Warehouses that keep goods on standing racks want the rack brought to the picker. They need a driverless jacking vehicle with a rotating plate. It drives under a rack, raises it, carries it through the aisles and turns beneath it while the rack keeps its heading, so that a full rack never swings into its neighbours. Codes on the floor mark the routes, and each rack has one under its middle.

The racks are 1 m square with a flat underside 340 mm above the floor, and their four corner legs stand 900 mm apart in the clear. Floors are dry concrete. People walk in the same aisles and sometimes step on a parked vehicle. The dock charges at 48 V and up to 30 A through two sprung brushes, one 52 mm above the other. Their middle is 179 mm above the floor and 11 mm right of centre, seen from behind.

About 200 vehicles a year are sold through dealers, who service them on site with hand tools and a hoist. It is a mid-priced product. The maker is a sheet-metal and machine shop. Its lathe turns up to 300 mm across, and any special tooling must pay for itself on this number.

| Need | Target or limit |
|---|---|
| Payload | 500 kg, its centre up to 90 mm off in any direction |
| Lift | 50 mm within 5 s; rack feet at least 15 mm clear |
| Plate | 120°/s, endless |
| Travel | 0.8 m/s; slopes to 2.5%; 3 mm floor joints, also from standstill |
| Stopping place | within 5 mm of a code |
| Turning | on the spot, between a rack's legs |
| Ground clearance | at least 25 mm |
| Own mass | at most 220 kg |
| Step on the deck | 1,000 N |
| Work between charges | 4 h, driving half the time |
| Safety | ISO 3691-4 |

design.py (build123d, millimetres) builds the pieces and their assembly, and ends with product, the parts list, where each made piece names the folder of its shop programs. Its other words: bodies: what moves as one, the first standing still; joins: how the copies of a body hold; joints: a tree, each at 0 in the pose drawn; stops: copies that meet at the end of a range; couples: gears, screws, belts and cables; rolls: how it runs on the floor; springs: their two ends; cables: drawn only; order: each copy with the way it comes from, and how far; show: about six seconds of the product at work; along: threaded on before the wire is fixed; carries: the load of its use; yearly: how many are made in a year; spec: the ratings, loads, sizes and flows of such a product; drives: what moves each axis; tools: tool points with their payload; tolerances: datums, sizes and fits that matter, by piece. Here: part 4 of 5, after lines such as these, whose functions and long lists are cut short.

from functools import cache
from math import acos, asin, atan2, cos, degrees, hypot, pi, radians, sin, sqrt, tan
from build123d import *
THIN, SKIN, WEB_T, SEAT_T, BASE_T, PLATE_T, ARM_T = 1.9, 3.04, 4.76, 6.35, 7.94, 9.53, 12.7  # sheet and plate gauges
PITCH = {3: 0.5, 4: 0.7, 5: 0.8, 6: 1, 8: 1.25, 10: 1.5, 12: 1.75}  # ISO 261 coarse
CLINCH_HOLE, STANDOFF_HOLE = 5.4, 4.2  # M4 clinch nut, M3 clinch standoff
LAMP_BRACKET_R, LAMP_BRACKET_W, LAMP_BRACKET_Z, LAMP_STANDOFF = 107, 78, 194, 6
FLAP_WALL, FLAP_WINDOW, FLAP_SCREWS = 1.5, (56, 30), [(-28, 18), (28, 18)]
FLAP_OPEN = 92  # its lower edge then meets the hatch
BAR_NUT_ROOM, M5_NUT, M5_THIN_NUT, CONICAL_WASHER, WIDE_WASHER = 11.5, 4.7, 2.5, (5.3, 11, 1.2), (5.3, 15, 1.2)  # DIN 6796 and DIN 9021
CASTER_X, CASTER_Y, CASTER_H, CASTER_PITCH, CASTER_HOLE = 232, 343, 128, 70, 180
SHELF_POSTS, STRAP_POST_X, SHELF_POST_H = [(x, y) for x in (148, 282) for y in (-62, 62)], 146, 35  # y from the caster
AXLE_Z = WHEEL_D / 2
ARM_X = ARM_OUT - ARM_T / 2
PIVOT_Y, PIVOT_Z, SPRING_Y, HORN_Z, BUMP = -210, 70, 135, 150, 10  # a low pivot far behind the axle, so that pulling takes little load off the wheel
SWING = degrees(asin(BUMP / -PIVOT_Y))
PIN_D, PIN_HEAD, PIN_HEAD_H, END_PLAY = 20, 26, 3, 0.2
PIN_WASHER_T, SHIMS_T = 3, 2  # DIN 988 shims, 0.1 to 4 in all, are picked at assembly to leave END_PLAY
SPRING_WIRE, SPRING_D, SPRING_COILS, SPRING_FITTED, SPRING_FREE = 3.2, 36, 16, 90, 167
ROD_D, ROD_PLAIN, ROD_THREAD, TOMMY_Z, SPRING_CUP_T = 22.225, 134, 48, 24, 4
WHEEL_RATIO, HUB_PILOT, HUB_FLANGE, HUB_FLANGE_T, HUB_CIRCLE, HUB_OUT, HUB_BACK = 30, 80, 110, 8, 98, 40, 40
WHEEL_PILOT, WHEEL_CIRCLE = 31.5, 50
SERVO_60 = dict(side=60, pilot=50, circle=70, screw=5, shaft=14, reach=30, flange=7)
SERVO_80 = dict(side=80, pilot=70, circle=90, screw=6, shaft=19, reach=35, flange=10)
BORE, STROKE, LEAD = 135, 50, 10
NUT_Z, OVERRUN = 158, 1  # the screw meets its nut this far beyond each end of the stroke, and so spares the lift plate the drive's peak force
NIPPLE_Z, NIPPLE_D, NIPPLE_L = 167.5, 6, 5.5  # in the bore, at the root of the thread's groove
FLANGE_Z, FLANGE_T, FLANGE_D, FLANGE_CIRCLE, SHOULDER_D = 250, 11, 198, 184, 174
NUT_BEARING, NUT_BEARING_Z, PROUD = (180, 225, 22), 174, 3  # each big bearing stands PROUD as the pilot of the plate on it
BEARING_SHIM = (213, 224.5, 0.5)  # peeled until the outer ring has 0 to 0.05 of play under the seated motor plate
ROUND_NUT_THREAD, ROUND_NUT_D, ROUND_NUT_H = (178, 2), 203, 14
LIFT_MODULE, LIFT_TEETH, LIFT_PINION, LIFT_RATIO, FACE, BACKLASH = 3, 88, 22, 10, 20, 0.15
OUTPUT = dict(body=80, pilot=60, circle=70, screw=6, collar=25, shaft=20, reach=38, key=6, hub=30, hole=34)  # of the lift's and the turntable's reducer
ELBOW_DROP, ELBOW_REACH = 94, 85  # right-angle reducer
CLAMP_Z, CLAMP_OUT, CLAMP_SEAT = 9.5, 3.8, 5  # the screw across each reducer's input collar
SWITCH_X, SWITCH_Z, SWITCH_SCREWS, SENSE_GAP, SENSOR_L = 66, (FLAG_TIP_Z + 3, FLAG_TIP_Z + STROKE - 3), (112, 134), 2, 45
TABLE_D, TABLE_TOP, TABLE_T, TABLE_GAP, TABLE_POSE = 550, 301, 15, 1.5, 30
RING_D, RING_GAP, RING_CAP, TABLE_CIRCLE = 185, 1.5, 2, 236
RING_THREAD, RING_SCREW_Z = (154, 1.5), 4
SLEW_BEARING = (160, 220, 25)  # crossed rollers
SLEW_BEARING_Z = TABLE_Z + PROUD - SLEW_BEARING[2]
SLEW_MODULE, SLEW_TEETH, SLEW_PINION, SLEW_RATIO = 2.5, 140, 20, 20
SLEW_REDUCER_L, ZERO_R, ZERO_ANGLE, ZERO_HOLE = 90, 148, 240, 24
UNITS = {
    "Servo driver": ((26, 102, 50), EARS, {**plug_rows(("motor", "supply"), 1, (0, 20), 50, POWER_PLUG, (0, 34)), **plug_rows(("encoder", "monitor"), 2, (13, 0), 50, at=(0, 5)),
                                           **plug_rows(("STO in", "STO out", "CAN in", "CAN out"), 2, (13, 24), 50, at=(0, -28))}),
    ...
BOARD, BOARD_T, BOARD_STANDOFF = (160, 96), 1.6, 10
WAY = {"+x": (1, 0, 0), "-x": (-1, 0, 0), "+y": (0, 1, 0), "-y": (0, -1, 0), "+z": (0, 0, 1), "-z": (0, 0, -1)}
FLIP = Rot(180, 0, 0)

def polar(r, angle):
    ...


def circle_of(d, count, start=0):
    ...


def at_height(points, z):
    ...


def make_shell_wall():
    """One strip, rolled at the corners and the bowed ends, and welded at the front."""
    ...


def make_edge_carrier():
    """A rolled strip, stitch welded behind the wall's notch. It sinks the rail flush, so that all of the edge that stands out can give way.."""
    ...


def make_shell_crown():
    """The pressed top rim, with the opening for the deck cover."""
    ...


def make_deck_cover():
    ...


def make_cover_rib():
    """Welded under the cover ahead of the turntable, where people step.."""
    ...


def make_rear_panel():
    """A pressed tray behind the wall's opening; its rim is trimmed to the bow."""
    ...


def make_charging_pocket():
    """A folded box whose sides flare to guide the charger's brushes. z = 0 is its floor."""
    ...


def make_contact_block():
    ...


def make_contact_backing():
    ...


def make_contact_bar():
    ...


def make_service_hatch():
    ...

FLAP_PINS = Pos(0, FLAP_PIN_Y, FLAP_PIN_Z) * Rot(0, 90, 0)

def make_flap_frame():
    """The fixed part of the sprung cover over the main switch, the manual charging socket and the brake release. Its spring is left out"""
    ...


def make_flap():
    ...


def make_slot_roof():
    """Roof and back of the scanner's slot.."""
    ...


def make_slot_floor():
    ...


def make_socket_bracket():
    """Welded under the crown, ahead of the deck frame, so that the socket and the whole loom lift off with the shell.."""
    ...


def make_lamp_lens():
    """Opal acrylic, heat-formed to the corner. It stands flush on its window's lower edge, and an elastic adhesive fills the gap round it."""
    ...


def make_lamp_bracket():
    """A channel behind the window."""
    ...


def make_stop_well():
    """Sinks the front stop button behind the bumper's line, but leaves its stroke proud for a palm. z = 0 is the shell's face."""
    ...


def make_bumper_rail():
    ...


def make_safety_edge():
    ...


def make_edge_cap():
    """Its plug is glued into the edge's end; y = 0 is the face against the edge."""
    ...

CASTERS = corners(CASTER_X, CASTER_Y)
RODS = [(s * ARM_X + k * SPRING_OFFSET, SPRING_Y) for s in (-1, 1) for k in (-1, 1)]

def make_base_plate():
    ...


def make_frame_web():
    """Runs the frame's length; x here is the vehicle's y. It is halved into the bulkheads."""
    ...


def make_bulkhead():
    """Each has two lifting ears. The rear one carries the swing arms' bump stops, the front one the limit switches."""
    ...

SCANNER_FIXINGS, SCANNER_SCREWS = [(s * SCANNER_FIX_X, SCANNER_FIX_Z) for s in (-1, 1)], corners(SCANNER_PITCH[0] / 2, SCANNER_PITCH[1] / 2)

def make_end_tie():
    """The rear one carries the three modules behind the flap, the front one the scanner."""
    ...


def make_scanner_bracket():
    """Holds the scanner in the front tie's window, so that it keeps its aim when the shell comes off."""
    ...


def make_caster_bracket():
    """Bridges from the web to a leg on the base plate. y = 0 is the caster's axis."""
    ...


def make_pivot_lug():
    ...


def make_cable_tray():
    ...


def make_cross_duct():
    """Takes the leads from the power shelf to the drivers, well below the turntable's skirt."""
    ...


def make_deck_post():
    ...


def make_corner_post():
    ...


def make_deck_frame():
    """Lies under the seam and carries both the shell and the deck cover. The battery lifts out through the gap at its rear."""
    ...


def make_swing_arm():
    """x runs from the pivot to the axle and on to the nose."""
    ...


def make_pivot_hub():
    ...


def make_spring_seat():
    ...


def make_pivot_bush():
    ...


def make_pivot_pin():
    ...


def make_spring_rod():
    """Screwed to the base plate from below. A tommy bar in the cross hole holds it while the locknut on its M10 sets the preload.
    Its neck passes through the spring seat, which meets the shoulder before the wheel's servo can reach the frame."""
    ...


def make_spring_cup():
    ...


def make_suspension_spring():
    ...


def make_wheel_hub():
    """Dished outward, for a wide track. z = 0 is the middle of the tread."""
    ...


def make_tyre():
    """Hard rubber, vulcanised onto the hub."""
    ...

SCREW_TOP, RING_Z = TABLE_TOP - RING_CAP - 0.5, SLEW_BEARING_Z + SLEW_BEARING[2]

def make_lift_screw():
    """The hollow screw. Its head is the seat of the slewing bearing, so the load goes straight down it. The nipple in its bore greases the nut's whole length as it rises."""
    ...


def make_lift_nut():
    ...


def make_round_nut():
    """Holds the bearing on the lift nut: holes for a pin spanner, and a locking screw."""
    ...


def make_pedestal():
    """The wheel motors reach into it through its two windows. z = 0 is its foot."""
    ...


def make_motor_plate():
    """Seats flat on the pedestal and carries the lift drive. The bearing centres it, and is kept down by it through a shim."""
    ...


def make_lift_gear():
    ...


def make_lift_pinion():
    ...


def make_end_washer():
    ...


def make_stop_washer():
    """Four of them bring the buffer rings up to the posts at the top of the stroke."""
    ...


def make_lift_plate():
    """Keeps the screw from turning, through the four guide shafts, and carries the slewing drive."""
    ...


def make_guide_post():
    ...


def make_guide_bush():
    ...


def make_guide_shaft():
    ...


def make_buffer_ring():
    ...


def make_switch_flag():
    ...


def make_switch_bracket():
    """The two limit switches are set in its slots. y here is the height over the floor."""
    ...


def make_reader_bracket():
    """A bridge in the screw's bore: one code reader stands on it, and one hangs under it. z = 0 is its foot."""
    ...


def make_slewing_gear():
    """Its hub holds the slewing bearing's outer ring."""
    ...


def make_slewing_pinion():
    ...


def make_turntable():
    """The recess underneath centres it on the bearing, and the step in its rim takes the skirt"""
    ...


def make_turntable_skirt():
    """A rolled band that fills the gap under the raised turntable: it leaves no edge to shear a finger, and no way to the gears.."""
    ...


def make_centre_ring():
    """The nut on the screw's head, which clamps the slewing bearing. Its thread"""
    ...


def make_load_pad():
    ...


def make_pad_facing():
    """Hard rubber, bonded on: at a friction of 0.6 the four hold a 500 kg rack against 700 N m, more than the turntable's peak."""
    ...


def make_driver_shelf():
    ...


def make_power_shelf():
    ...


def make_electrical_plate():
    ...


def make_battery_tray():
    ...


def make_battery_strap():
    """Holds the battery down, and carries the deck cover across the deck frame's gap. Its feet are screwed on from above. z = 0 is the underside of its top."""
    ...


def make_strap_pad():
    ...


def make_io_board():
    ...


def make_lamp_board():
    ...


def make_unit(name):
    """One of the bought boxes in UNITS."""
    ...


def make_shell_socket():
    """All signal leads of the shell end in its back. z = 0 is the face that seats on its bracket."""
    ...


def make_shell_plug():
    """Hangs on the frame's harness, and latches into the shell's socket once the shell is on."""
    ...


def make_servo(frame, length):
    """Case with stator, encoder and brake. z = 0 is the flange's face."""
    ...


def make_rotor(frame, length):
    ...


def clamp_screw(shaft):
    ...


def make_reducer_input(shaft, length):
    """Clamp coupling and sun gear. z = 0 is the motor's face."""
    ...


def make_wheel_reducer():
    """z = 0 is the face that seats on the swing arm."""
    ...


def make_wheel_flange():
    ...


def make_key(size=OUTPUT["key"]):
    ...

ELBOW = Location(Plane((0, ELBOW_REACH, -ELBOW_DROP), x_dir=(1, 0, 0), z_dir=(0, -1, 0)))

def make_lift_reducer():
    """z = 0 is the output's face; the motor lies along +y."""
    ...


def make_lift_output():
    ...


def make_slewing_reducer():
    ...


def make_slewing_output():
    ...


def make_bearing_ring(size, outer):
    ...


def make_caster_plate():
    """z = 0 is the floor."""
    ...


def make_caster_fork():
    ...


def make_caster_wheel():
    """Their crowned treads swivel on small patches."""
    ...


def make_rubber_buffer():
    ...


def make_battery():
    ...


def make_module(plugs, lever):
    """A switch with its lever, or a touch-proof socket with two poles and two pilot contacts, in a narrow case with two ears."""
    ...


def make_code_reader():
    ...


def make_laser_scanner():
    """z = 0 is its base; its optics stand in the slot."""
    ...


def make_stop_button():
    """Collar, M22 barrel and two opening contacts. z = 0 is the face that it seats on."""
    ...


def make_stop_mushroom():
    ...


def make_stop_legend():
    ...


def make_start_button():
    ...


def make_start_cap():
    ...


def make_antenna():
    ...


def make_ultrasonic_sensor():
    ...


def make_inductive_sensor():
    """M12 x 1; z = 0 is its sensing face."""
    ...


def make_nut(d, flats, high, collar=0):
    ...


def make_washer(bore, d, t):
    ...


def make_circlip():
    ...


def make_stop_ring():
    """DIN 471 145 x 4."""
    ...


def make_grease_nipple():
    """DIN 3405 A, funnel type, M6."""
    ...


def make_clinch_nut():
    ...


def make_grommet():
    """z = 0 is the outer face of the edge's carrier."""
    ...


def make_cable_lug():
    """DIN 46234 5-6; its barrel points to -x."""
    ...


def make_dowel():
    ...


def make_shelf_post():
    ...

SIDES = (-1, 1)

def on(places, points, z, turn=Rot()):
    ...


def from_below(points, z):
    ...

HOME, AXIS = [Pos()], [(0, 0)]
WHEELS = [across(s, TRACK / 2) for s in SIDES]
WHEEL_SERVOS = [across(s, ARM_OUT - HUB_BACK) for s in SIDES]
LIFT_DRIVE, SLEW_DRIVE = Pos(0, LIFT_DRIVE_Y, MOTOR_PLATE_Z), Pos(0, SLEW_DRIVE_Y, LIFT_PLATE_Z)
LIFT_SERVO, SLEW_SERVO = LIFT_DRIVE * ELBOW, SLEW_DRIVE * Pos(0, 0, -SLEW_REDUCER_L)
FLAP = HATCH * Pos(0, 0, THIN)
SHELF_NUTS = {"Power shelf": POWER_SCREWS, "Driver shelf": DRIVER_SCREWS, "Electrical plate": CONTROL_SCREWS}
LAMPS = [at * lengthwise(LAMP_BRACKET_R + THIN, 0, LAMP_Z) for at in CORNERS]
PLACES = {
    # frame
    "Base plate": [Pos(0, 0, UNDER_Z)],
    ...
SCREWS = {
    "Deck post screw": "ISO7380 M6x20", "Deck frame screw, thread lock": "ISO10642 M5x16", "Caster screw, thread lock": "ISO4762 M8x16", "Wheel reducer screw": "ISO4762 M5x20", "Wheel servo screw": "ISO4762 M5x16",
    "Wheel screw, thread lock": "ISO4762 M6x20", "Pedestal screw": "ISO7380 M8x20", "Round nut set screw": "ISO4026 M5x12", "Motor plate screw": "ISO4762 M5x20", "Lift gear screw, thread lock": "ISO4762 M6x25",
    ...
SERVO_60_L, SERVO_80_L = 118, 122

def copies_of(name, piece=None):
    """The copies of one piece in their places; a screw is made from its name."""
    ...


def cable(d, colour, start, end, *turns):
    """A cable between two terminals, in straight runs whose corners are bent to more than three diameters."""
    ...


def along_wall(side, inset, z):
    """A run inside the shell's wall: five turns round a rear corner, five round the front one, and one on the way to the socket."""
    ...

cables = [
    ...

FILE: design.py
    cable(4.5, "red", "Converter-1 safety", "Safety controller-1 supply", (181, 317, 239), (122, 337, 251)),
    cable(4.5, "purple", "IO board-1 controller", "Controller-1 board", (-92, 334, 251), (-150, 317, 251)),
    cable(3.5, "grey", "IO board-1 relay", "Safety controller-1 board", (20, 370, 189), (62, 348, 224), (141, 317, 245)),
    cable(3.5, "grey", "IO board-1 charge", "Contactor-2 coil", (-4, 370, 197), (-40, 332, 200), (-97, 273, 195), (-165, 247, 200), (-190, -268, 235), (-193, -325, 270), (-170, -338, 239)),
    cable(3.5, "grey", "IO board-1 sounder", "Sounder-1 supply", (-36, 370, 192), (-43, 395, 198), (-63, 423, 169), (-88, 344, 91)),
    cable(3.5, "black", "IO board-1 top", "Limit switch-2 lead", (20, 298, 191), (66, 275, 212)),
    cable(3.5, "black", "IO board-1 bottom", "Limit switch-1 lead", (-2, 298, 195), (7, 277, 195), (40, 277, 168), (66, 280, 168)),
    cable(3.5, "black", "Zero sensor-1 lead", "IO board-1 zero", (-167, -88, 136), (-150, -36, 175), (-150, 226, 175), (-92, 266, 191), (-36, 298, 196)),
    cable(3, "grey", "IO board-1 start", "Shell plug-1 start", (42, 298, 235), (33, 370, 252)),
    cable(3, "grey", "IO board-1 lamp 1", "Shell plug-1 lamp 1", (-60, 298, 235), (0, 345, 262), (11, 380, 268)),
    cable(3, "grey", "IO board-1 lamp 2", "Shell plug-1 lamp 2", (-82, 298, 235), (-25, 345, 262), (-11, 380, 268)),
    cable(3, "grey", "IO board-1 lamp 3", "Shell plug-1 lamp 3", (-60, 370, 210), (-20, 325, 225), (11, 345, 252)),
    cable(3, "grey", "IO board-1 lamp 4", "Shell plug-1 lamp 4", (-82, 370, 210), (-45, 325, 225), (-11, 345, 252)),
    # stop circuit: the shell's inputs, the scanner, the speed monitor, the socket's pilot, safe torque off, the contactor's coil with its mirror contact, precharge and brake release
    cable(5.5, "yellow", "Shell plug-1 safety", "Safety controller-1 shell", (33, 355, 268), (103, 337, 262)),
    cable(5.5, "yellow", "Laser scanner-1 field", "Safety controller-1 scanner", (25, 383, 111), (61, 358, 153), (73, 342, 167), (72, 267, 165), (43, 272, 211), (50, 287, 222), (68, 323, 247), (103, 357, 249)),
    cable(4, "green", "Servo driver-1 monitor", "Speed monitor-1 table", (175.5, -312, 255), (178, -250, 240), (178, -215, 190), (178, 235, 190), (200, 262, 240), (240, 281, 245)),
    cable(4, "green", "Servo driver-2 monitor", "Speed monitor-1 left wheel", (204.5, -312, 241), (208, -300, 257), (191, -222, 237), (203, 187, 237), (215, 254, 253), (240, 305, 241)),
    cable(4, "green", "Servo driver-4 monitor", "Speed monitor-1 right wheel", (262.5, -312, 254), (213, -293, 258), (209, -226, 242), (208, -207, 239), (183, 187, 220), (226, 292, 255), (240, 329, 239)),
    cable(4, "yellow", "Speed monitor-1 bus", "Safety controller-1 monitor", (240, 353, 250), (141, 337, 250)),
    cable(3, "yellow", "Charging socket-1 lower", "Safety controller-1 pilot", (-110, -450, 124), (-35, -434, 101), (64, -412, 83), (131, -412, 147), (132, -327, 170), (148, -308, 188), (182, 190, 199), (133, 285, 256), (127, 301, 258), (122, 357, 243)),
    cable(4, "yellow", "Safety controller-1 STO", "Servo driver-1 STO in", (103, 317, 238), (132, 279, 266), (170, 222, 226), (137, -187, 215), (150, -318, 261), (162.5, -357, 247)),
    cable(4, "yellow", "Servo driver-1 STO out", "Servo driver-2 STO in", (175.5, -357, 239), (160, -357, 279), (191.5, -357, 284)),
    cable(4, "yellow", "Servo driver-2 STO out", "Servo driver-3 STO in", (204.5, -357, 282), (236, -361, 273), (220.5, -357, 239)),
    cable(4, "yellow", "Servo driver-3 STO out", "Servo driver-4 STO in", (233.5, -357, 240), (218, -346, 273), (249.5, -357, 281)),
    cable(3.5, "yellow", "Safety controller-1 contactor", "Contactor-1 coil", (122, 297, 239), (147, 281, 247), (163, 224, 202), (151, -254, 194), (-150, -255, 185), (-148, -339, 224), (-193, -340, 264), (-214, -338, 236)),
    cable(3, "yellow", "Safety controller-1 precharge", "Precharge relay-1 coil", (141, 297, 240), (141, 274, 240), (144, 238, 209), (144, -260, 209), (125, -260, 200), (-161, -260, 200), (-227, -260, 226), (-260, -338, 226)),
    cable(3.5, "yellow", "Brake release switch-1 upper", "Safety controller-1 release", (-128, -450, 219), (-121, -446, 241), (-3, -413, 269), (139, -412, 227), (157, 199, 198), (164, 273, 241), (122, 317, 242)),
    # sensors: 24 V and data in one cable
    cable(4.5, "blue", "Code reader-1 lead", "Controller-1 reader 1", (55, 0, 158.8), (55, 10, 140), (19, 42, 84), (-144, 42, 84), (-144, 42, 172), (-144, 235, 172), (-130, 254, 194), (-150, 254, 245), (-150, 287, 245)),
    cable(4.5, "blue", "Code reader-2 lead", "Controller-1 reader 2", (55, 0, 110), (55, 32, 119), (-31, 38, 80), (-148, 38, 80), (-152, 195, 80), (-208, 215, 150), (-208, 228, 272), (-238, 317, 243)),
    cable(3.5, "blue", "Gyroscope-1 data", "Controller-1 gyro", (88, 340, 161), (35, 317, 161), (-295, 317, 161), (-295, 328, 258), (-194, 317, 258)),
    cable(4.5, "blue", "Laser scanner-1 data", "Controller-1 scanner", (-25, 382, 111), (-60, 382, 130), (-70, 272, 152), (-70, 272, 205), (-110, 320, 245), (-150, 347, 250)),
    cable(3.5, "black", "Shell plug-1 sonars", "Controller-1 sonars", (-33, 360, 268), (-194, 347, 262)),
    cable(3, "black", "Shell plug-1 antenna", "Controller-1 antenna", (-33, 365, 252), (-200, 365, 250), (-238, 347, 245)),
    # the shell's loom
    cable(3.5, "yellow", "Emergency stop button-1 lead", "Shell socket-1 stop 1", (170, -447, 205), (206, -461, 228), (246, -468, 260), *along_wall(1, 16, 269)[1:], (26, 473, 252)),
    cable(3.5, "yellow", "Emergency stop button-2 lead", "Shell socket-1 stop 2", (120, 445, 225), (70, 488, 232), (10, 490, 240), (0, 480, 268)),
    cable(3, "yellow", "Safety edge-1 lead", "Shell socket-1 edge 1", (-99.6, -478, 44.5), (-150, -488, 78), (-228, -486, 78), (-228, -484, 269), *along_wall(-1, 8, 269)[1:], (-39, 492, 252)),
    cable(3, "yellow", "Safety edge-2 lead", "Shell socket-1 edge 2", (99.6, 478, 44.5), (150, 488, 78), *along_wall(1, 5, 74)[9:4:-1], (336, 346, 90), (338, 308, 248), *along_wall(1, 8, 278)[5:], (24, 494, 257), (-13, 481, 268)),
    cable(3.5, "yellow", "Start button-1 lead", "Shell socket-1 start", (110, -450, 147), (178, -469, 209), (240, -473, 257), *along_wall(1, 12, 269)[1:], (39, 487, 252)),
    cable(3, "black", "Antenna-1 lead", "Shell socket-1 antenna", (159, -452, 179), (215, -462, 190), (218, -472, 273), *along_wall(1, 16, 273.5)[1:], (39, 475, 268)),
    cable(3, "grey", "Lamp board-1 lead", "Shell socket-1 lamp 1", (-283, -420, 225), (-272, -432, 240), (-280, -455, 264), *along_wall(-1, 12, 269)[2:], (-26, 480, 252)),
    cable(3, "grey", "Lamp board-2 lead", "Shell socket-1 lamp 2", (283, -420, 225), (270, -430, 240), (275, -452, 278), *along_wall(1, 16, 278)[2:], (30, 486, 262), (13, 476, 252)),
    cable(3, "grey", "Lamp board-3 lead", "Shell socket-1 lamp 3", (-283, 420, 225), (-275, 432, 265), *along_wall(-1, 16, 269)[8:], (-26, 478, 268)),
    cable(3, "grey", "Lamp board-4 lead", "Shell socket-1 lamp 4", (283, 420, 225), (275, 432, 265), *along_wall(1, 20, 273.5)[8:], (50, 480, 275), (13, 476, 268)),
    cable(3, "black", "Ultrasonic sensor-1 lead", "Shell socket-1 sonar 1", (-178.1, -478.4, 242), (-200, -468, 242), (-215, -478, 273), *along_wall(-1, 8, 273.5)[1:], (-30, 490, 262), (-13, 478, 252)),
    cable(3, "black", "Ultrasonic sensor-2 lead", "Shell socket-1 sonar 2", (178.1, -478.4, 242), (200, -468, 242), (210, -478, 278), *along_wall(1, 12, 278)[1:], (20, 490, 268), (0, 478, 252)),
    cable(3, "black", "Ultrasonic sensor-3 lead", "Shell socket-1 sonar 3", (-328, 235, 222), (-331, 270, 222), (-333, 320, 262), *along_wall(-1, 16, 273.5)[5:], (-39, 474, 268)),
    cable(3, "black", "Ultrasonic sensor-4 lead", "Shell socket-1 sonar 4", (328, 235, 222), (331, 270, 222), (332, 340, 258), *along_wall(1, 8, 269)[5:], (50, 488, 268), (26, 476, 268)),
]


if __name__ == "__main__":
    assembly = Compound(children=[
        *copies_of("Base plate", make_base_plate()),  # Base plate
        *copies_of("Frame web", make_frame_web()),  # Frame web
        *copies_of("Bulkhead", make_bulkhead()),  # Bulkhead
        *copies_of("End tie", make_end_tie()),  # End tie
        *copies_of("Caster bracket", make_caster_bracket()),  # Caster bracket
        *copies_of("Pivot lug", make_pivot_lug()),  # Pivot lug
        *copies_of("Cable tray", make_cable_tray()),  # Cable tray
        *copies_of("Cross duct", make_cross_duct()),  # Cross duct
        *copies_of("Deck post", make_deck_post()),  # Deck post
        *copies_of("Corner post", make_corner_post()),  # Corner post
        *copies_of("Deck post screw"),  # Deck post screw
        *copies_of("Deck frame", make_deck_frame()),  # Deck frame
        *copies_of("Deck frame screw, thread lock"),  # Deck frame screw, thread lock
        *copies_of("Caster plate", make_caster_plate()),  # Caster plate
        *copies_of("Caster fork", make_caster_fork()),  # Caster fork
        *copies_of("Caster wheel", make_caster_wheel()),  # Caster wheel
        *copies_of("Caster screw, thread lock"),  # Caster screw, thread lock
        *copies_of("Pivot pin", make_pivot_pin()),  # Pivot pin
        *copies_of("Pivot washer", make_washer(21, 37, PIN_WASHER_T)),  # Pivot washer
        *copies_of("Pivot shims", make_washer(PIN_D + 0.1, 28, SHIMS_T)),  # Pivot shims
        *copies_of("Circlip", make_circlip()),  # Circlip
        *copies_of("Swing arm", make_swing_arm()),  # Swing arm
        *copies_of("Pivot hub", make_pivot_hub()),  # Pivot hub
        *copies_of("Spring seat", make_spring_seat()),  # Spring seat
        *copies_of("Pivot bush", make_pivot_bush()),  # Pivot bush
        *copies_of("Wheel reducer", make_wheel_reducer()),  # Wheel reducer
        *copies_of("Wheel flange", make_wheel_flange()),  # Wheel flange
        *copies_of("Wheel sun gear", make_reducer_input(14, HUB_BACK + 15.5)),  # Wheel sun gear
        *copies_of("Wheel reducer screw"),  # Wheel reducer screw
        *copies_of("Wheel servo", make_servo(60, SERVO_60_L)),  # Wheel servo
        *copies_of("Wheel rotor", make_rotor(60, SERVO_60_L)),  # Wheel rotor
        *copies_of("Wheel servo screw"),  # Wheel servo screw
        *copies_of("Clamp screw"),  # Clamp screw
        *copies_of("Wheel hub", make_wheel_hub()),  # Wheel hub
        *copies_of("Tyre", make_tyre()),  # Tyre
        *copies_of("Wheel screw, thread lock"),  # Wheel screw, thread lock
        *copies_of("Spring rod", make_spring_rod()),  # Spring rod
        *copies_of("Spring rod screw, thread lock"),  # Spring rod screw, thread lock
        *copies_of("Suspension spring", make_suspension_spring()),  # Suspension spring
        *copies_of("Spring cup", make_spring_cup()),  # Spring cup
        *copies_of("Spring locknut", make_nut(10, 16, 8.4, 3)),  # Spring locknut
        *copies_of("Rubber buffer", make_rubber_buffer()),  # Rubber buffer
        *copies_of("Pedestal", make_pedestal()),  # Pedestal
        *copies_of("Pedestal dowel", make_dowel()),  # Pedestal dowel
        *copies_of("Pedestal screw"),  # Pedestal screw
        *copies_of("Nut bearing outer ring", make_bearing_ring(NUT_BEARING, True)),  # Nut bearing outer ring
        *copies_of("Nut bearing inner ring", make_bearing_ring(NUT_BEARING, False)),  # Nut bearing inner ring
        *copies_of("Lift nut", make_lift_nut()),  # Lift nut
        *copies_of("Round nut", make_round_nut()),  # Round nut
        *copies_of("Round nut set screw"),  # Round nut set screw
        *copies_of("Bearing shim", make_washer(*BEARING_SHIM)),  # Bearing shim
        *copies_of("Motor plate", make_motor_plate()),  # Motor plate
        *copies_of("Motor plate screw"),  # Motor plate screw
        *copies_of("Lift gear", make_lift_gear()),  # Lift gear
        *copies_of("Lift gear screw, thread lock"),  # Lift gear screw, thread lock
        *copies_of("Lift reducer", make_lift_reducer()),  # Lift reducer
        *copies_of("Lift reducer shaft", make_lift_output()),  # Lift reducer shaft
        *copies_of("Lift sun gear", make_reducer_input(19, ELBOW_REACH + 10)),  # Lift sun gear
        *copies_of("Lift reducer screw"),  # Lift reducer screw
        *copies_of("Lift servo", make_servo(80, SERVO_80_L)),  # Lift servo
        *copies_of("Lift rotor", make_rotor(80, SERVO_80_L)),  # Lift rotor
        *copies_of("Lift servo screw"),  # Lift servo screw
        *copies_of("Lift key", make_key()),  # Lift key
        *copies_of("Lift pinion", make_lift_pinion()),  # Lift pinion
        *copies_of("End washer", make_end_washer()),  # End washer
        *copies_of("Lift pinion screw, thread lock"),  # Lift pinion screw, thread lock
        *copies_of("Lift screw", make_lift_screw()),  # Lift screw
        *copies_of("Lift plate", make_lift_plate()),  # Lift plate
        *copies_of("Stop ring", make_stop_ring()),  # Stop ring
        *copies_of("Grease nipple", make_grease_nipple()),  # Grease nipple
        *copies_of("Lift plate screw, thread lock"),  # Lift plate screw, thread lock
        *copies_of("Guide post", make_guide_post()),  # Guide post
        *copies_of("Guide post screw"),  # Guide post screw
        *copies_of("Guide bush", make_guide_bush()),  # Guide bush
        *copies_of("Guide shaft", make_guide_shaft()),  # Guide shaft
        *copies_of("Guide shaft screw, thread lock"),  # Guide shaft screw, thread lock
        *copies_of("Stop washer", make_stop_washer()),  # Stop washer
        *copies_of("Stop screw, thread lock"),  # Stop screw, thread lock
        *copies_of("Buffer ring", make_buffer_ring()),  # Buffer ring
        *copies_of("Switch flag", make_switch_flag()),  # Switch flag
        *copies_of("Flag screw, thread lock"),  # Flag screw, thread lock
        *copies_of("Switch bracket", make_switch_bracket()),  # Switch bracket
        *copies_of("Switch bracket screw, thread lock"),  # Switch bracket screw, thread lock
        *copies_of("Limit switch", make_inductive_sensor()),  # Limit switch
        *copies_of("Zero sensor", make_inductive_sensor()),  # Zero sensor
        *copies_of("Sensor nut", make_nut(12, 18, 6)),  # Sensor nut
        *copies_of("Reader bracket", make_reader_bracket()),  # Reader bracket
        *copies_of("Reader bracket screw, thread lock"),  # Reader bracket screw, thread lock
        *copies_of("Code reader", make_code_reader()),  # Code reader
        *copies_of("Reader screw"),  # Reader screw
        *copies_of("Slewing reducer", make_slewing_reducer()),  # Slewing reducer
        *copies_of("Slewing reducer shaft", make_slewing_output()),  # Slewing reducer shaft
        *copies_of("Slewing sun gear", make_reducer_input(14, SLEW_REDUCER_L - 35)),  # Slewing sun gear
        *copies_of("Slewing reducer screw"),  # Slewing reducer screw
        *copies_of("Slewing servo", make_servo(60, SERVO_60_L)),  # Slewing servo
        *copies_of("Slewing rotor", make_rotor(60, SERVO_60_L)),  # Slewing rotor
        *copies_of("Slewing servo screw"),  # Slewing servo screw
        *copies_of("Slewing key", make_key()),  # Slewing key
        *copies_of("Slewing pinion", make_slewing_pinion()),  # Slewing pinion
        *copies_of("Slewing pinion screw, thread lock"),  # Slewing pinion screw, thread lock
        *copies_of("Slewing gear", make_slewing_gear()),  # Slewing gear
        *copies_of("Slewing bearing outer ring", make_bearing_ring(SLEW_BEARING, True)),  # Slewing bearing outer ring
        *copies_of("Slewing bearing inner ring", make_bearing_ring(SLEW_BEARING, False)),  # Slewing bearing inner ring
        *copies_of("Centre ring", make_centre_ring()),  # Centre ring
        *copies_of("Centre ring set screw"),  # Centre ring set screw
        *copies_of("Turntable", make_turntable()),  # Turntable
        *copies_of("Turntable screw, thread lock"),  # Turntable screw, thread lock
        *copies_of("Turntable skirt", make_turntable_skirt()),  # Turntable skirt
        *copies_of("Skirt screw, thread lock"),  # Skirt screw, thread lock
        *copies_of("Load pad", make_load_pad()),  # Load pad
        *copies_of("Pad facing", make_pad_facing()),  # Pad facing
        *copies_of("Pad screw, thread lock"),  # Pad screw, thread lock
        *copies_of("Battery tray", make_battery_tray()),  # Battery tray
        *copies_of("Battery tray screw, thread lock"),  # Battery tray screw, thread lock
        *copies_of("Battery", make_battery()),  # Battery
        *copies_of("Battery strap", make_battery_strap()),  # Battery strap
        *copies_of("Strap pad", make_strap_pad()),  # Strap pad
        *copies_of("Strap nut", make_clinch_nut()),  # Strap nut
        *copies_of("Strap screw, thread lock"),  # Strap screw, thread lock
        *copies_of("Main breaker", make_module(("upper", "lower"), True)),  # Main breaker
        *copies_of("Charging socket", make_module(("upper", "lower"), False)),  # Charging socket
        *copies_of("Brake release switch", make_module(("upper",), True)),  # Brake release switch
        *copies_of("Breaker screw"),  # Breaker screw
        *copies_of("Shelf post", make_shelf_post()),  # Shelf post
        *copies_of("Shelf screw, thread lock"),  # Shelf screw, thread lock
        *copies_of("Power shelf", make_power_shelf()),  # Power shelf
        *copies_of("Driver shelf", make_driver_shelf()),  # Driver shelf
        *copies_of("Electrical plate", make_electrical_plate()),  # Electrical plate
        *copies_of("Servo driver", make_unit("Servo driver")),  # Servo driver
        *copies_of("Contactor", make_unit("Contactor")),  # Contactor
        *copies_of("Precharge relay", make_unit("Precharge relay")),  # Precharge relay
        *copies_of("Fuse block", make_unit("Fuse block")),  # Fuse block
        *copies_of("Controller", make_unit("Controller")),  # Controller
        *copies_of("Converter", make_unit("Converter")),  # Converter
        *copies_of("Safety controller", make_unit("Safety controller")),  # Safety controller
        *copies_of("Speed monitor", make_unit("Speed monitor")),  # Speed monitor
        *copies_of("Scanner bracket", make_scanner_bracket()),  # Scanner bracket
        *copies_of("Scanner bracket screw, thread lock"),  # Scanner bracket screw, thread lock
        *copies_of("Laser scanner", make_laser_scanner()),  # Laser scanner
        *copies_of("Scanner screw, thread lock"),  # Scanner screw, thread lock
        *copies_of("Gyroscope", make_unit("Gyroscope")),  # Gyroscope
        *copies_of("Sounder", make_unit("Sounder")),  # Sounder
        *copies_of("Shelf nut", make_clinch_nut()),  # Shelf nut
        *copies_of("Unit screw, thread lock"),  # Unit screw, thread lock
        *copies_of("Floor screw"),  # Floor screw
        *copies_of("Board standoff", make_washer(3, STANDOFF_HOLE, BOARD_STANDOFF)),  # Board standoff
        *copies_of("IO board", make_io_board()),  # IO board
        *copies_of("Board screw, thread lock"),  # Board screw, thread lock
        *copies_of("Shell wall", make_shell_wall()),  # Shell wall
        *copies_of("Shell crown", make_shell_crown()),  # Shell crown
        *copies_of("Shell screw, thread lock"),  # Shell screw, thread lock
        *copies_of("Deck cover", make_deck_cover()),  # Deck cover
        *copies_of("Cover rib", make_cover_rib()),  # Cover rib
        *copies_of("Cover screw, thread lock"),  # Cover screw, thread lock
        *copies_of("Rear panel", make_rear_panel()),  # Rear panel
        *copies_of("Charging pocket", make_charging_pocket()),  # Charging pocket
        *copies_of("Slot roof", make_slot_roof()),  # Slot roof
        *copies_of("Slot floor", make_slot_floor()),  # Slot floor
        *copies_of("Socket bracket", make_socket_bracket()),  # Socket bracket
        *copies_of("Socket nut", make_clinch_nut()),  # Socket nut
        *copies_of("Shell socket", make_shell_socket()),  # Shell socket
        *copies_of("Socket screw, nylon patch"),  # Socket screw, nylon patch
        *copies_of("Shell plug", make_shell_plug()),  # Shell plug
        *copies_of("Lamp bracket", make_lamp_bracket()),  # Lamp bracket
        *copies_of("Lamp standoff", make_washer(3, STANDOFF_HOLE, LAMP_STANDOFF)),  # Lamp standoff
        *copies_of("Lamp board", make_lamp_board()),  # Lamp board
        *copies_of("Lamp screw, thread lock"),  # Lamp screw, thread lock
        *copies_of("Lamp lens", make_lamp_lens()),  # Lamp lens
        *copies_of("Contact block", make_contact_block()),  # Contact block
        *copies_of("Contact backing", make_contact_backing()),  # Contact backing
        *copies_of("Contact bar", make_contact_bar()),  # Contact bar
        *copies_of("Contact screw"),  # Contact screw
        *copies_of("Conical washer", make_washer(*CONICAL_WASHER)),  # Conical washer
        *copies_of("Bar nut", make_nut(5, 8, M5_THIN_NUT)),  # Bar nut
        *copies_of("Backing washer", make_washer(*WIDE_WASHER)),  # Backing washer
        *copies_of("Contact nut", make_nut(5, 8, M5_NUT)),  # Contact nut
        *copies_of("Cable lug", make_cable_lug()),  # Cable lug
        *copies_of("Clinch nut", make_clinch_nut()),  # Clinch nut
        *copies_of("Service hatch", make_service_hatch()),  # Service hatch
        *copies_of("Hatch screw, thread lock"),  # Hatch screw, thread lock
        *copies_of("Flap frame", make_flap_frame()),  # Flap frame
        *copies_of("Flap", make_flap()),  # Flap
        *copies_of("Flap screw, nylon patch"),  # Flap screw, nylon patch
        *copies_of("Stop legend", make_stop_legend()),  # Stop legend
        *copies_of("Stop well", make_stop_well()),  # Stop well
        *copies_of("Emergency stop button", make_stop_button()),  # Emergency stop button
        *copies_of("Stop mushroom", make_stop_mushroom()),  # Stop mushroom
        *copies_of("Start button", make_start_button()),  # Start button
        *copies_of("Start cap", make_start_cap()),  # Start cap
        *copies_of("Antenna", make_antenna()),  # Antenna
        *copies_of("Ultrasonic sensor", make_ultrasonic_sensor()),  # Ultrasonic sensor
        *copies_of("Panel nut", make_nut(22, 26, 5)),  # Panel nut
        *copies_of("Edge carrier", make_edge_carrier()),  # Edge carrier
        *copies_of("Bumper rail", make_bumper_rail()),  # Bumper rail
        *copies_of("Rail nut", make_clinch_nut()),  # Rail nut
        *copies_of("Rail screw, thread lock"),  # Rail screw, thread lock
        *copies_of("Grommet", make_grommet()),  # Grommet
        *copies_of("Safety edge", make_safety_edge()),  # Safety edge
        *copies_of("Edge cap", make_edge_cap()),  # Edge cap
    ])


# ================================================================ the product
def every(*names):
    return [f"{name}-{k + 1}" for name in names for k in range(len(PLACES[name]))]


def share(k, of, *names):
    """The k-th of so many equal shares of each piece's copies: one side's, or one corner's."""
    return [copy for name in names for n in [len(PLACES[name]) // of] for copy in every(name)[k * n:(k + 1) * n]]


def some(name, *numbers):
    return [f"{name}-{n}" for n in numbers]


def made(name, material, finish, **more):
    return {name: {"folder": name.lower().replace(" ", "_"), "material": material, "finish": finish, **more}}


def bought(name, what, finish, grams=None, **more):
    return {name: {"bought": what, "finish": finish, **({"grams": grams} if grams else {}), **more}}


def threads(d, places, depth, male=False, pitch=None):
    """Threads that run from each place down its z."""
    return [{"male": male, "d": d, "pitch": pitch or PITCH[d], "from": list(at.position), "to": list((at * Pos(0, 0, -depth)).position)} for at in places]


def motor_threads(place, servo):
    return threads(servo["screw"], on([place], circle_of(servo["circle"], 4, 45), 0, FLIP), 12)


def clamp_thread(servo):
    return threads(4, [clamp_screw(servo["shaft"]) * Pos(0, 0, -CLAMP_SEAT - 0.75)], 9)


def face_threads(output):
    return threads(output["screw"], at_height(circle_of(output["circle"], 4, 45), 0), 13)


def unit(name, what, finish, grams):
    return bought(name, what, finish, grams, threads=threads(4, from_below(UNITS[name][1], 0), 7))


def put(what, way, travel, **more):
    what = every(what) if what in list(PLACES) else [what] if isinstance(what, str) else what
    return {"put": what, "from": list(WAY[way] if isinstance(way, str) else way), "travel": travel, **more}


def first(what):
    return {"put": [what] if isinstance(what, str) else what}


def outward(at, sign=1):
    return tuple(sign * v for v in Plane(at).z_dir)


def drive_in(copies, travel=30):
    """Screws, nuts and bushes, each along its own axis; those that point the same way go in one step."""
    ways = {}
    for copy in every(copies) if isinstance(copies, str) else copies:
        name, number = copy.rsplit("-", 1)
        ways.setdefault(tuple(round(v, 5) + 0 for v in outward(PLACES[name][int(number) - 1])), []).append(copy)
    return [put(same, way, travel) for way, same in ways.items()]


def group(name, *steps):
    return {"group": name, "steps": list(steps)}


def nuts_in(shelf):
    owners = [name for name, screws in SHELF_NUTS.items() for _ in screws]
    return [nut for nut, owner in zip(every("Shelf nut"), owners) if owner == shelf]


def hinge(name, parent, at, axis, **more):
    return {"name": name, "type": "hinge", "on": parent, "moves": name, "at": list(at), "axis": list(WAY[axis]), **more}


STEEL, SHEET_AL, BAR_AL = "structural steel S355", "aluminium 5052-H32", "aluminium 6061-T6"
WHITE, FRAME_GREY, ZINC, BLACK = "#ececf0 paint", "dark grey paint", "zinc steel", "#1c1c22 paint"
SERVO_60_NAME = "servo motor 48 V 400 W 3000 rpm 1.27 N m, 60 mm flange, multi-turn absolute safety encoder with sine and cosine tracks, spring-applied brake 1.5 N m"
SERVO_80_NAME = "servo motor 48 V 750 W 3000 rpm 2.39 N m, 80 mm flange, multi-turn absolute encoder, spring-applied brake 3.2 N m"
WHEEL_REDUCER_NAME = "planetary wheel reducer 30:1, 80 N m, sealed taper roller output bearings"
LIFT_REDUCER_NAME = "right-angle planetary reducer 10:1, size 80, 50 N m"
SLEW_REDUCER_NAME = "planetary reducer 20:1, size 80, 110 N m, taper roller output bearings for 3 kN radial"
NUT_BEARING_NAME, SLEW_BEARING_NAME = "sealed four-point ball bearing 180x225x22", "sealed crossed roller bearing RE16025 160x220x25"
CASTER_NAME = "twin-wheel swivel castor, 100 mm crowned polyurethane 95 Shore A, 400 kg"
FLAP_NAME, CONNECTOR_NAME = "spring-loaded hinged cover 70 x 46", "modular connector pair with latch, panel socket and cable plug, 48 poles and a coaxial insert"
STOP_NAME, START_NAME = "emergency stop switch 22 mm, two opening contacts, twist release, 24 V 3 A", "push button switch 22 mm, green, two closing contacts, 24 V 3 A"

SENSOR_NAME = "inductive proximity switch M12, NPN, 24 V, 4 mm"
SIDE_NAMES, CASTER_NAMES = ("left", "right"), ("rear left", "rear right", "front left", "front right")
M22 = dict(d=22, places=HOME, pitch=1)

pieces = {
    **made("Base plate", STEEL, FRAME_GREY), **made("Frame web", STEEL, FRAME_GREY), **made("Bulkhead", STEEL, FRAME_GREY), **made("End tie", STEEL, FRAME_GREY),
    **made("Caster bracket", "mild steel S235", FRAME_GREY), **made("Pivot lug", STEEL, FRAME_GREY), **made("Cable tray", "mild steel S235", FRAME_GREY), **made("Cross duct", "mild steel S235", FRAME_GREY),
    **made("Deck post", BAR_AL, "aluminium"), **made("Corner post", BAR_AL, "aluminium"), **made("Deck frame", STEEL, "#d8d8dc paint"),
    **made("Pivot pin", "alloy steel 42CrMo4", "blackened steel"), **made("Swing arm", STEEL, ZINC), **made("Pivot hub", STEEL, ZINC), **made("Spring seat", STEEL, ZINC),
    **made("Wheel hub", "steel C45", "blackened steel"), **made("Tyre", "rubber NBR", "#c8641e rubber"),
    **made("Spring rod", "steel C45", ZINC, threads=threads(10, [Pos(0, 0, ROD_PLAIN + ROD_THREAD)], ROD_THREAD - 2.5, True)),
    **made("Suspension spring", "spring steel", "#2858a8 paint"), **made("Spring cup", "free-cutting steel 11SMnPb30", ZINC),
    **made("Pedestal", BAR_AL, "aluminium"), **made("Motor plate", STEEL, ZINC),
    **made("Lift nut", "phosphor bronze", "bronze", threads=threads(ROUND_NUT_THREAD[0], [Pos(0, 0, NUT_BEARING_Z - 3)], NUT_BEARING_Z - 3 - NUT_Z, True, ROUND_NUT_THREAD[1])),
    **made("Round nut", "steel C45", "blackened steel", threads=threads(ROUND_NUT_THREAD[0], [Pos(0, 0, ROUND_NUT_H)], ROUND_NUT_H, False, ROUND_NUT_THREAD[1])),
    **made("Lift gear", "steel C45", "steel"), **made("Lift pinion", "alloy steel 42CrMo4", "steel"), **made("End washer", STEEL, ZINC), **made("Stop washer", STEEL, ZINC),
    **made("Lift screw", "alloy steel 42CrMo4", "polished steel", threads=threads(RING_THREAD[0], [Pos(0, 0, SCREW_TOP)], SCREW_TOP - RING_Z - 0.5, True, RING_THREAD[1])),
    **made("Lift plate", STEEL, ZINC, threads=threads(12, [Pos(*polar(ZERO_R, ZERO_ANGLE), PLATE_T)], PLATE_T, pitch=1)), **made("Guide post", BAR_AL, "aluminium"), **made("Guide shaft", "hardened shaft steel", "polished steel"),
    **made("Buffer ring", "rubber NBR", "black rubber"), **made("Switch flag", "mild steel S235", ZINC), **made("Switch bracket", "mild steel S235", ZINC), **made("Reader bracket", "mild steel S235", BLACK),
    **made("Slewing gear", "steel C45", "steel"), **made("Slewing pinion", "alloy steel 42CrMo4", "steel"),
    **made("Centre ring", "steel C45", BLACK, threads=threads(RING_THREAD[0], [Pos(0, 0, TABLE_TOP - RING_Z - RING_CAP - 3)], TABLE_TOP - RING_Z - RING_CAP - 3, False, RING_THREAD[1])),
    **made("Turntable", BAR_AL, "black anodised"), **made("Turntable skirt", SHEET_AL, "black anodised"), **made("Load pad", "steel C45", BLACK), **made("Pad facing", "rubber NBR", "black rubber"),
    **made("Battery tray", "mild steel S235", ZINC), **made("Battery strap", "mild steel S235", ZINC), **made("Strap pad", "foam", "black rubber"),
    **made("Power shelf", SHEET_AL, "aluminium"), **made("Driver shelf", SHEET_AL, "aluminium"), **made("Electrical plate", SHEET_AL, "aluminium"),
    **made("IO board", "FR4", "green plastic"), **made("Lamp board", "FR4", "white plastic"),
    **made("Shell wall", SHEET_AL, WHITE), **made("Shell crown", SHEET_AL, WHITE), **made("Deck cover", SHEET_AL, WHITE), **made("Cover rib", SHEET_AL, WHITE), **made("Rear panel", SHEET_AL, WHITE), **made("Charging pocket", SHEET_AL, WHITE),
    **made("Slot roof", SHEET_AL, WHITE), **made("Slot floor", SHEET_AL, WHITE), **made("Lamp bracket", SHEET_AL, WHITE), **made("Lamp lens", "acrylic", "#f8f8ff plastic"),
    **made("Contact block", "phenolic laminate", "#0f8a46 plastic"), **made("Contact backing", "phenolic laminate", "#0f8a46 plastic"), **made("Contact bar", "copper", "nickel"),
    **made("Service hatch", SHEET_AL, WHITE), **made("Stop well", BAR_AL, "#f6c21a paint"),
    **made("Edge carrier", SHEET_AL, WHITE), **made("Socket bracket", SHEET_AL, WHITE), **made("Scanner bracket", "mild steel S235", ZINC),

    **bought("Caster plate", CASTER_NAME, ZINC, 750), **bought("Caster fork", CASTER_NAME, ZINC, 700),
    **bought("Caster wheel", CASTER_NAME, "#c8641e rubber", 900),
    **bought("Wheel reducer", WHEEL_REDUCER_NAME, "dark grey paint", 2000, threads=motor_threads(Pos(0, 0, -HUB_BACK), SERVO_60)),
    **bought("Wheel flange", WHEEL_REDUCER_NAME, "steel", 650, threads=threads(6, at_height(circle_of(WHEEL_CIRCLE, 8), HUB_OUT), 14)), **bought("Wheel sun gear", WHEEL_REDUCER_NAME, "steel", 140, threads=clamp_thread(SERVO_60)),
    **bought("Wheel servo", SERVO_60_NAME, "black paint", 1350), **bought("Wheel rotor", SERVO_60_NAME, "steel", 350),
    **bought("Lift reducer", LIFT_REDUCER_NAME, "aluminium", 3300, threads=motor_threads(ELBOW, SERVO_80) + face_threads(OUTPUT)),
    **bought("Lift reducer shaft", LIFT_REDUCER_NAME, "steel", 600, threads=threads(6, [Pos(0, 0, OUTPUT["reach"])], 16)), **bought("Lift sun gear", LIFT_REDUCER_NAME, "steel", 400, threads=clamp_thread(SERVO_80)),
    **bought("Lift servo", SERVO_80_NAME, "black paint", 2300), **bought("Lift rotor", SERVO_80_NAME, "steel", 650),
    **bought("Slewing reducer", SLEW_REDUCER_NAME, "aluminium", 1750, threads=motor_threads(Pos(0, 0, -SLEW_REDUCER_L), SERVO_60) + face_threads(OUTPUT)),
    **bought("Slewing reducer shaft", SLEW_REDUCER_NAME, "steel", 480, threads=threads(6, [Pos(0, 0, OUTPUT["reach"])], 16)), **bought("Slewing sun gear", SLEW_REDUCER_NAME, "steel", 120, threads=clamp_thread(SERVO_60)),
    **bought("Slewing servo", SERVO_60_NAME, "black paint", 1350), **bought("Slewing rotor", SERVO_60_NAME, "steel", 350),
    **bought("Lift key", "parallel key DIN 6885 A 6x6x25", "steel"), **bought("Slewing key", "parallel key DIN 6885 A 6x6x25", "steel"),
    **bought("Nut bearing outer ring", NUT_BEARING_NAME, "steel", 950), **bought("Nut bearing inner ring", NUT_BEARING_NAME, "steel", 1050),
    **bought("Slewing bearing outer ring", SLEW_BEARING_NAME, "steel", 1600), **bought("Slewing bearing inner ring", SLEW_BEARING_NAME, "steel", 1540),
    **bought("Rubber buffer", "rubber buffer 25 x 15 with M6 stud", "black rubber", 18, threads=threads(6, HOME, 7, True)),
    **bought("Pivot bush", "oil-filled sintered bronze flanged bush 20 x 24 x 25, flange 28 x 2", "bronze", material="sintered bronze"),
    **bought("Guide bush", "oil-filled sintered bronze flanged bush 3/4 x 1 x 2 in", "bronze", material="sintered bronze"),
    **bought("Pivot shims", "shim washers DIN 988 20x28, picked to suit", "steel"), **bought("Stop ring", "circlip DIN 471 145x4", "blackened steel", material="spring steel", flexible=True),
    **bought("Grease nipple", "grease nipple DIN 3405 A M6", ZINC, threads=threads(NIPPLE_D, HOME, NIPPLE_L, True)),
    **bought("Pivot washer", "ISO7089 M20", ZINC), **bought("Circlip", "circlip DIN 471 20x1.2", "blackened steel", material="spring steel", flexible=True), **bought("Spring locknut", "ISO7040 M10", ZINC),
    **bought("Pedestal dowel", "ISO2338 8x20", "steel"), **bought("Sensor nut", "ISO4035 M12x1", "nickel"), **bought("Contact nut", "ISO4032 M5", "brass"), **bought("Clinch nut", "CLINCH M4", ZINC),
    **bought("Strap nut", "CLINCH M4", ZINC), **bought("Rail nut", "CLINCH M4", ZINC), **bought("Shelf nut", "CLINCH M4", ZINC), **bought("Cable lug", "crimp ring terminal DIN 46234 5-6", "nickel", material="copper"),
    **bought("Socket nut", "CLINCH M4", ZINC), **bought("Bar nut", "ISO4035 M5", "brass"), **bought("Conical washer", "conical spring washer DIN 6796 5", "stainless steel"), **bought("Backing washer", "wide washer DIN 9021 5.3", "brass"),
    **bought("Bearing shim", "laminated shim ring 213 x 224.5, peeled to suit in steps of 0.05", "stainless steel"),
    **bought("Grommet", "rubber grommet for a 3 mm cable, 6 mm hole, 3 mm wall", "black rubber", material="rubber EPDM"),
    **bought("Board standoff", f"STANDOFF M3x{BOARD_STANDOFF}", ZINC), **bought("Lamp standoff", f"STANDOFF M3x{LAMP_STANDOFF}", ZINC),
    **bought("Shelf post", "hexagon spacer M4 x 35, male and female", ZINC, 11, threads=threads(4, HOME, 7, True) + threads(4, [Pos(0, 0, SHELF_POST_H)], 10)),
    **bought("Panel nut", "panel nut M22x1", "nickel", 8, threads=threads(22, [Pos(0, 0, 5)], 5, pitch=1)),
    **bought("Limit switch", SENSOR_NAME, "nickel", 25, threads=threads(12, HOME, SENSOR_L - 6, True, 1)), **bought("Zero sensor", SENSOR_NAME, "nickel", 25, threads=threads(12, HOME, SENSOR_L - 6, True, 1)),
    **bought("Code reader", "QR code camera with ring light, 24 V 5 W, Ethernet", "black paint", 220),
    **bought("Laser scanner", "safety laser scanner 80 x 80 x 95, 24 V 6 W, type 3, PL d, two OSSD outputs, switched fields, Ethernet", "black plastic", 800, threads=threads(5, from_below(SCANNER_SCREWS, 0), 8)),
    **bought("Battery", "LiFePO4 battery 48 V 30 Ah with 60 A fuse, separate charging port with 40 A fuse, BMS protection, thermistors and CAN", "#2a5c9a paint", 13500),
    **bought("Main breaker", "DC circuit breaker and isolator switch 48 V 50 A", "black plastic", 120), **bought("Charging socket", "touch-proof two-pole charging socket 48 V 15 A with two pilot contacts", "black plastic", 50),
    **bought("Brake release switch", "two-pole lever switch 24 V 3 A", "black plastic", 60),
    **bought("Servo driver", "servo driver 48 V 20 A, 60 A peak, CAN, two-channel STO, quick-stop input, encoder tracks looped through, 24 V logic supply, brake chopper", "black paint", 380),
    **bought("Contactor", "DC contactor 48 V 100 A with mirror contact, coil 24 V 4 W", "black plastic", 240), **bought("Precharge relay", "precharge relay 48 V with 22 ohm resistor, coil 24 V", "black plastic", 70),
    **bought("Fuse block", "fuse block 48 V 80 A with minus bus: four switched ways, a steady way and a charging way", "black plastic", 220),
    **bought("Controller", "vehicle controller 24 V 15 W with CAN, RS232, RS485, Ethernet and Wi-Fi", "dark grey paint", 850), **bought("Converter", "isolated DC-DC converter 48 V to 24 V 120 W", "aluminium", 330),
    **bought("Safety controller", "programmable safety controller 24 V 4 W, PL e, two-channel inputs, safe 2 A outputs, contactor monitoring", "#f6c21a plastic", 320),
    **bought("Speed monitor", "safe speed and direction monitor 24 V 3 W, PL d, three sine and cosine encoder inputs, safety bus", "#f6c21a plastic", 220),
    **bought("Shell socket", CONNECTOR_NAME, "dark grey plastic", 110, material="nylon"), **bought("Shell plug", CONNECTOR_NAME, "dark grey plastic", 120, material="nylon"),
    **bought("Flap frame", FLAP_NAME, "#ececf0 plastic", 12, material="ABS", threads=threads(3, from_below(FLAP_SCREWS, 0), 6)), **bought("Flap", FLAP_NAME, "#ececf0 plastic", 7, material="ABS"),
    **unit("Gyroscope", "gyroscope module 24 V 0.5 W, RS232", "#c8641e paint", 80), **unit("Sounder", "warning sounder 24 V 3 W", "black plastic", 130),
    **bought("Emergency stop button", STOP_NAME, "chrome", 50, threads=threads(depth=16, male=True, **M22)), **bought("Stop mushroom", STOP_NAME, "#c0181c plastic", 12),
    **bought("Stop legend", "emergency stop legend ring 60 mm", "#f6c21a plastic", 3),
    **bought("Start button", START_NAME, "chrome", 40, threads=threads(depth=16, male=True, **M22)), **bought("Start cap", START_NAME, "#0b7a5c plastic", 3),
    **bought("Antenna", "Wi-Fi puck antenna 2.4 and 5 GHz", "black plastic", 90, threads=threads(12, HOME, 14, True, 1)),
    **bought("Ultrasonic sensor", "ultrasonic sensor 24 V 0.5 W, RS485", "black plastic", 20, threads=threads(depth=14, male=True, **M22)),
    **bought("Bumper rail", "aluminium T-rail 19 x 3 for safety edge, bent and countersunk to order", "aluminium", material="aluminium 6063-T6"),
    **bought("Safety edge", "safety edge 24 x 17, EPDM with switch strip, 10 mm of overtravel, 24 V, bent to order", "black rubber", 160, material="rubber EPDM"), **bought("Edge cap", "end cap for safety edge 24 x 17", "black rubber", 6, material="rubber EPDM"),
    **{name: {"bought": size, "finish": "brass" if name == "Contact screw" else "blackened steel" if size.startswith("ISO4762") or name == "Pad screw, thread lock" else "stainless steel"} for name, size in SCREWS.items()},
}

bodies = {
    "frame": [],
    "lift nut": every("Lift nut", "Round nut", "Round nut set screw", "Nut bearing inner ring", "Lift gear", "Lift gear screw, thread lock"),
    "lift pinion": every("Lift reducer shaft", "Lift key", "Lift pinion", "Lift pinion screw, thread lock") + ["End washer-1"],
    "lift rotor": every("Lift rotor", "Lift sun gear") + ["Clamp screw-3"],
    "lift": every("Lift screw", "Stop ring", "Grease nipple", "Lift plate", "Lift plate screw, thread lock", "Guide shaft", "Guide shaft screw, thread lock", "Stop washer", "Stop screw, thread lock", "Switch flag", "Flag screw, thread lock", "Zero sensor", "Slewing reducer",
                  "Slewing reducer screw", "Slewing servo", "Slewing servo screw", "Slewing bearing inner ring", "Centre ring", "Centre ring set screw") + some("Buffer ring", 1, 2, 3, 4) + ["Sensor nut-5"],
    "turntable": every("Turntable", "Turntable screw, thread lock", "Turntable skirt", "Skirt screw, thread lock", "Load pad", "Pad facing", "Pad screw, thread lock", "Slewing gear", "Slewing bearing outer ring"),
    "slewing pinion": every("Slewing reducer shaft", "Slewing key", "Slewing pinion", "Slewing pinion screw, thread lock") + ["End washer-2"],
    "slewing rotor": every("Slewing rotor", "Slewing sun gear") + ["Clamp screw-4"],
    "flap": every("Flap"),
}
joints = [
    {"name": "lift", "type": "slide", "on": "frame", "moves": "lift", "at": [0, 0, FLANGE_Z], "axis": [0, 0, 1], "range": [0, STROKE]},
    hinge("lift nut", "frame", (0, 0, NUT_BEARING_Z + NUT_BEARING[2] / 2), "+z"),
    hinge("lift pinion", "frame", LIFT_DRIVE.position, "+z"),
    hinge("lift rotor", "frame", LIFT_SERVO.position, "+y"),
    hinge("turntable", "lift", (0, 0, SLEW_BEARING_Z + SLEW_BEARING[2] / 2), "+z"),
    hinge("slewing pinion", "lift", SLEW_DRIVE.position, "+z"),
    hinge("slewing rotor", "lift", SLEW_SERVO.position, "+z"),
    hinge("flap", "frame", (FLAP * FLAP_PINS).position, "+x", range=[0, FLAP_OPEN], holds_by=["Flap frame-1", "Flap-1"]),
]
couples = [
    {"follows": "lift nut", "drive": "lift", "ratio": -360 / LEAD, "between": ["Lift nut-1", "Lift screw-1"]},
    {"follows": "lift pinion", "drive": "lift nut", "ratio": -LIFT_TEETH / LIFT_PINION, "between": ["Lift pinion-1", "Lift gear-1"]},
    {"follows": "lift rotor", "drive": "lift pinion", "ratio": LIFT_RATIO, "between": ["Lift sun gear-1", "Lift reducer shaft-1"], "unit": True},
    {"follows": "slewing pinion", "drive": "turntable", "ratio": -SLEW_TEETH / SLEW_PINION, "between": ["Slewing pinion-1", "Slewing gear-1"]},
    {"follows": "slewing rotor", "drive": "slewing pinion", "ratio": SLEW_RATIO, "between": ["Slewing sun gear-1", "Slewing reducer shaft-1"], "unit": True},
]
# Lift: 2.39 N m x 10 x 4 at 91% is 87 N m at the nut; with a friction of 0.1 in the thread that lifts 8.5 kN at 75 rpm x 10 mm.
#   The payload off centre asks 63 N m, and 91 at a friction of 0.15, for the 4 s of a stroke; the peak is 174. The thread locks itself, so the load cannot fall.
# Turntable: 1.27 N m x 20 x 7 at 90%; at the peak its pinion pulls 1.8 kN on the reducer's shaft. The peaks are limits set in the drivers, to spare the reducers.
#   In a turn on the spot they give 295 N x 0.6 m = 177 N m. A laden caster carries 1410 N on two patches of 5.9 mm radius and swivels at 3 N m;
#   to swing all four round takes 4 x 3 x 343 / 36 = 114 N m, and rolling 24 more.
# The thread is greased at the nipple in the bore, and both gear pairs with the turntable off.
drives = [
    {"joint": "lift", "by": ["Lift servo-1", "Lift rotor-1"], "rated": 8500, "peak": 17000, "speed": 12.5, "brake": True},
    {"joint": "turntable", "by": ["Slewing servo-1", "Slewing rotor-1"], "rated": 160, "peak": 300, "speed": 120, "brake": True},
]
stops = [{"joint": "lift", "at": 0, "between": ["Lift plate-1", "Buffer ring-5"]}, {"joint": "lift", "at": STROKE, "between": ["Buffer ring-1", "Guide post-1"]},
         {"joint": "flap", "at": 0, "between": ["Flap-1", "Flap frame-1"]}, {"joint": "flap", "at": FLAP_OPEN, "between": ["Flap-1", "Service hatch-1"]}]
springs, drive_modules, rolling = [], [], []
for k, (s, side) in enumerate(zip(SIDES, SIDE_NAMES)):
    n, arm, wheel, rotor = k + 1, f"{side} arm", f"{side} wheel", f"{side} rotor"
    out, inward = (s, 0, 0), (-s, 0, 0)
    bodies[arm] = share(k, 2, "Swing arm", "Pivot hub", "Spring seat", "Pivot bush", "Wheel reducer", "Wheel reducer screw", "Wheel servo", "Wheel servo screw")
    bodies[wheel] = share(k, 2, "Wheel flange", "Wheel hub", "Tyre", "Wheel screw, thread lock")
    bodies[rotor] = share(k, 2, "Wheel rotor", "Wheel sun gear") + [f"Clamp screw-{n}"]
    # each end of the range is where the arm first meets a buffer; it droops only when the floor falls away under its wheel
    joints += [hinge(arm, "frame", (s * ARM_X, PIVOT_Y, PIVOT_Z), "+x", range=[-SWING, SWING]), hinge(wheel, arm, WHEELS[k].position, "+x"), hinge(rotor, arm, WHEEL_SERVOS[k].position, "+x")]
    couples.append({"follows": rotor, "drive": wheel, "ratio": WHEEL_RATIO, "between": [f"Wheel sun gear-{n}", f"Wheel flange-{n}"], "unit": True})
    drives.append({"joint": wheel, "by": [f"Wheel servo-{n}", f"Wheel rotor-{n}"], "rated": 35, "peak": 80, "speed": 458, "brake": True})
    stops += [{"joint": arm, "at": angle, "between": [f"Swing arm-{n}", buffer]} for angle, buffer in zip((-SWING, SWING), share(k, 2, "Rubber buffer"))]
    springs += [{"copy": copy, "from": [arm, [x, y, AXLE_Z]], "to": ["frame", [x, y, AXLE_Z + SPRING_FITTED]]} for copy, (x, y) in zip(share(k, 2, "Suspension spring"), RODS[2 * k:])]
    rolling.append([wheel, f"Tyre-{n}"])
    drive_modules += [
        group(f"{side} tyre", first(f"Wheel hub-{n}"), {"put": [f"Tyre-{n}"], "in_place": "poured"}),  # the rubber is pressed and vulcanised onto the hub in its mould
        group(f"{side} drive", first(f"Swing arm-{n}"), put(f"Pivot hub-{n}", out, 60), put(f"Spring seat-{n}", "+z", 30), *drive_in(share(k, 2, "Pivot bush")),
              put(share(k, 2, "Wheel reducer", "Wheel flange", "Wheel sun gear"), out, 80), *drive_in(share(k, 2, "Wheel reducer screw")),
              put(share(k, 2, "Wheel servo", "Wheel rotor"), inward, 60), *drive_in(share(k, 2, "Wheel servo screw"), 130), *drive_in([f"Clamp screw-{n}"], 60),
              put(f"@{side} tyre", out, 80), *drive_in(share(k, 2, "Wheel screw, thread lock"))),
        put(f"@{side} drive", out, 280), put(f"Pivot washer-{n}", out, 80), put(f"Pivot shims-{n}", out, 80), {"put": [f"Circlip-{n}"], "in_place": "opened"}]
for k, (name, (x, y)) in enumerate(zip(CASTER_NAMES, CASTERS)):
    bodies[f"{name} swivel"], bodies[f"{name} caster"] = [f"Caster fork-{k + 1}"], [f"Caster wheel-{k + 1}"]
    joints += [hinge(f"{name} swivel", "frame", (x, y, CASTER_H - 14), "+z"), hinge(f"{name} caster", f"{name} swivel", PLACES["Caster wheel"][k].position, "+x")]
    rolling.append([f"{name} caster", f"Caster wheel-{k + 1}"])

# The slewing bearing's outer ring is clamped between gear and turntable; the nut's bearing stands on the pedestal's shoulder, under the motor plate and its shim. The two ring nuts clamp their inner rings.
joins = [
    *[[copy, "Base plate-1", "weld"] for copy in every("Frame web", "Bulkhead", "End tie", "Caster bracket", "Pivot lug")],
    *[[copy, web, "weld"] for copy in every("Bulkhead", "End tie") for web in every("Frame web")],
    *[[bracket, other, "weld"] for k, bracket in enumerate(every("Caster bracket")) for other in (f"Frame web-{k % 2 + 1}", f"Bulkhead-{k // 2 + 1}")],
    *[[tray, bulkhead, "weld"] for tray in every("Cable tray") for bulkhead in every("Bulkhead")], ["Cross duct-1", "Bulkhead-1", "weld"],
    *[[copy, f"Swing arm-{k + 1}", "weld"] for k in range(2) for copy in share(k, 2, "Pivot hub", "Spring seat")],
    *[[bush, f"Pivot hub-{k + 1}", "press"] for k in range(2) for bush in share(k, 2, "Pivot bush")],
    *[[f"Tyre-{n}", f"Wheel hub-{n}", "overmould"] for n in (1, 2)],
    *[[f"{drive} sun gear-{n}", f"{drive} rotor-{n}", "clamp"] for drive, n in (("Wheel", 1), ("Wheel", 2), ("Lift", 1), ("Slewing", 1))],
    *[[dowel, "Pedestal-1", "press"] for dowel in every("Pedestal dowel")],
    *[[bush, post, "press"] for bush, post in zip(every("Guide bush"), every("Guide post"))],
    ["Cover rib-1", "Deck cover-1", "weld"],
    *[[facing, pad, "glue"] for facing, pad in zip(every("Pad facing"), every("Load pad"))],
    *[[pad, "Battery strap-1", "glue"] for pad in every("Strap pad")],
    ["Strap nut-1", "Battery strap-1", "press"], *[[nut, f"Edge carrier-{k + 1}", "press"] for k in range(2) for nut in share(k, 2, "Rail nut")],
    *[[nut, "Socket bracket-1", "press"] for nut in every("Socket nut")], ["Shell plug-1", "Shell socket-1", "snap"],
    *[[standoff, "Electrical plate-1", "press"] for standoff in every("Board standoff")],
    *[[nut, f"{shelf}-1", "press"] for shelf in SHELF_NUTS for nut in nuts_in(shelf)],
    *[[copy, "Shell wall-1", "weld"] for copy in every("Shell crown", "Rear panel", "Slot roof", "Slot floor", "Lamp bracket", "Edge carrier")],
    ["Charging pocket-1", "Rear panel-1", "weld"], ["Slot floor-1", "Slot roof-1", "weld"], ["Socket bracket-1", "Shell crown-1", "weld"],
    *[[standoff, f"Lamp bracket-{k + 1}", "press"] for k in range(4) for standoff in share(k, 4, "Lamp standoff")],
    *[[nut, "Rear panel-1", "press"] for nut in every("Clinch nut")],
    *[[copy, "Shell wall-1", "glue"] for copy in every("Lamp lens", "Stop well")],
    *[[cap, f"Safety edge-{k + 1}", "glue"] for k in range(2) for cap in share(k, 2, "Edge cap")],
]

lamp_ways = [outward(at) for at in LAMPS]
order = [
    # the welded frame
    first("Base plate-1"), put("Frame web", "+z", 160), put("Bulkhead", "+z", 160), put("End tie", "+z", 190), put("Caster bracket", "+z", 160), put("Pivot lug", "+z", 160), put("Cable tray", "+z", 60), put("Cross duct", "+z", 70),
    *[put(share(k, 4, "Caster plate", "Caster fork", "Caster wheel"), "-z", 140) for k in range(4)], *drive_in("Caster screw, thread lock", 140),
    *[put(f"Pivot pin-{k + 1}", (-s, 0, 0), 165) for k, s in enumerate(SIDES)], *drive_in(some("Rubber buffer", 1, 3), 200), *drive_in(some("Rubber buffer", 2, 4), 20),
